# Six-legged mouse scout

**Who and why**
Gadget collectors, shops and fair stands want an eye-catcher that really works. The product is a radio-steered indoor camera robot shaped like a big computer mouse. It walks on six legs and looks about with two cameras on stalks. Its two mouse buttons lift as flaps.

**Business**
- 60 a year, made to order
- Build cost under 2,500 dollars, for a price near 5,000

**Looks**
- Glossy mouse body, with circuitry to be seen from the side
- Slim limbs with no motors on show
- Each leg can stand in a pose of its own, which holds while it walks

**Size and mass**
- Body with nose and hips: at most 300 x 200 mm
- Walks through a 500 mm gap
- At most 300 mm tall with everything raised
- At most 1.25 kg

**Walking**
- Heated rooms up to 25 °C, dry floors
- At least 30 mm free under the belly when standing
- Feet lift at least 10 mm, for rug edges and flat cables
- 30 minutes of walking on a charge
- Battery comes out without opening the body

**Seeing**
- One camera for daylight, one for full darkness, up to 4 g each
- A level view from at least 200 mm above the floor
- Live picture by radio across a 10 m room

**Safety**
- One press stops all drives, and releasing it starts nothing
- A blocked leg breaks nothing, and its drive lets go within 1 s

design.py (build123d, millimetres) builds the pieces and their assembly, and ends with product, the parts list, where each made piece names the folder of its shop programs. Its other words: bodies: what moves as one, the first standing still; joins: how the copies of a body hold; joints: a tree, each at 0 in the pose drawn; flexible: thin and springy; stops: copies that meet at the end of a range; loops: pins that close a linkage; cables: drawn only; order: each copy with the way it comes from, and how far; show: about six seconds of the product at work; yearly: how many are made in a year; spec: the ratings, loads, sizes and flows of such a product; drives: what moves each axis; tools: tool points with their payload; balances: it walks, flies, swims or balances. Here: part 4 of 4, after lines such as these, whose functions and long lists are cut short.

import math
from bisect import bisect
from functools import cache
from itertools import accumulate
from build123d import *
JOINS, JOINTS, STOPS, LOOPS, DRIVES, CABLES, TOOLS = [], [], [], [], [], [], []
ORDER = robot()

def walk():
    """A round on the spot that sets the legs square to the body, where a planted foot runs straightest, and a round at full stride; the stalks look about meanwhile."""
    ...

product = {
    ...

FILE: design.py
    # Rails. Battery, 7.4 V: XT30 pair in the tray, harness to the power board, and its 20 A fuse. The pack is charged outside the robot, on a balance charger.
    #   Drive, 7.4 V, 16 A: the power board's transistor feeds the converter while the main switch is on, the stop button is closed and the control board's latch is set.
    #     The button, a stalled servo or a reset clears the latch, which also shuts off the pulses. Releasing the button starts nothing: the controller reads button and latch,
    #     sets the latch only on a new command (mode button or radio), and then brings the servos up one at a time.
    #   Servo, 5.5 V, 15 A and 20 A peak; all at stall take 6 x 1.6 + 6 x 1.2 + 3 x 0.8 = 19.2 A: XT30 lead from the converter to the control board, whose 15 headers each
    #     take one servo's three-core lead, behind a shunt and a 2 A resettable fuse against shorts (pulses from the PCA9685). Six INA3221 watch the shunts, and clear the latch 0.3 s after a
    #     servo stalls: at 0.8, 0.6 or 0.4 A, so that no more than 9.6 A can flow for long. Each servo holds its own driver and potentiometer; there are no brakes or fans.
    #   Logic, 7.4 V, 0.6 A, through a 2 A fuse and the main switch, not cut by the stop: it feeds the video transmitter and, by the eight-core link cable, the control board.
    #     That cable also carries the stop line, the battery sense, the choice of camera, 3.3 V and the I2C bus.
    #   3.3 V, 0.4 A, from the control board's step-down converter: controller, pulse driver, latch, monitors, inertial sensor, and the range sensor's four-core lead from the power board.
    #   5 V, 0.25 A, from the video transmitter by its six-core lead to the power board: from there one screened lead to each camera, and on to the lamp.
    #   Stop and mode buttons: a two-core lead each to the control board. The band boards' copper is dead.
    "cables": CABLES,
    "order": ORDER,
    "show": walk(),
    "spec": {"grams": 960, "volts": 7.4},
}
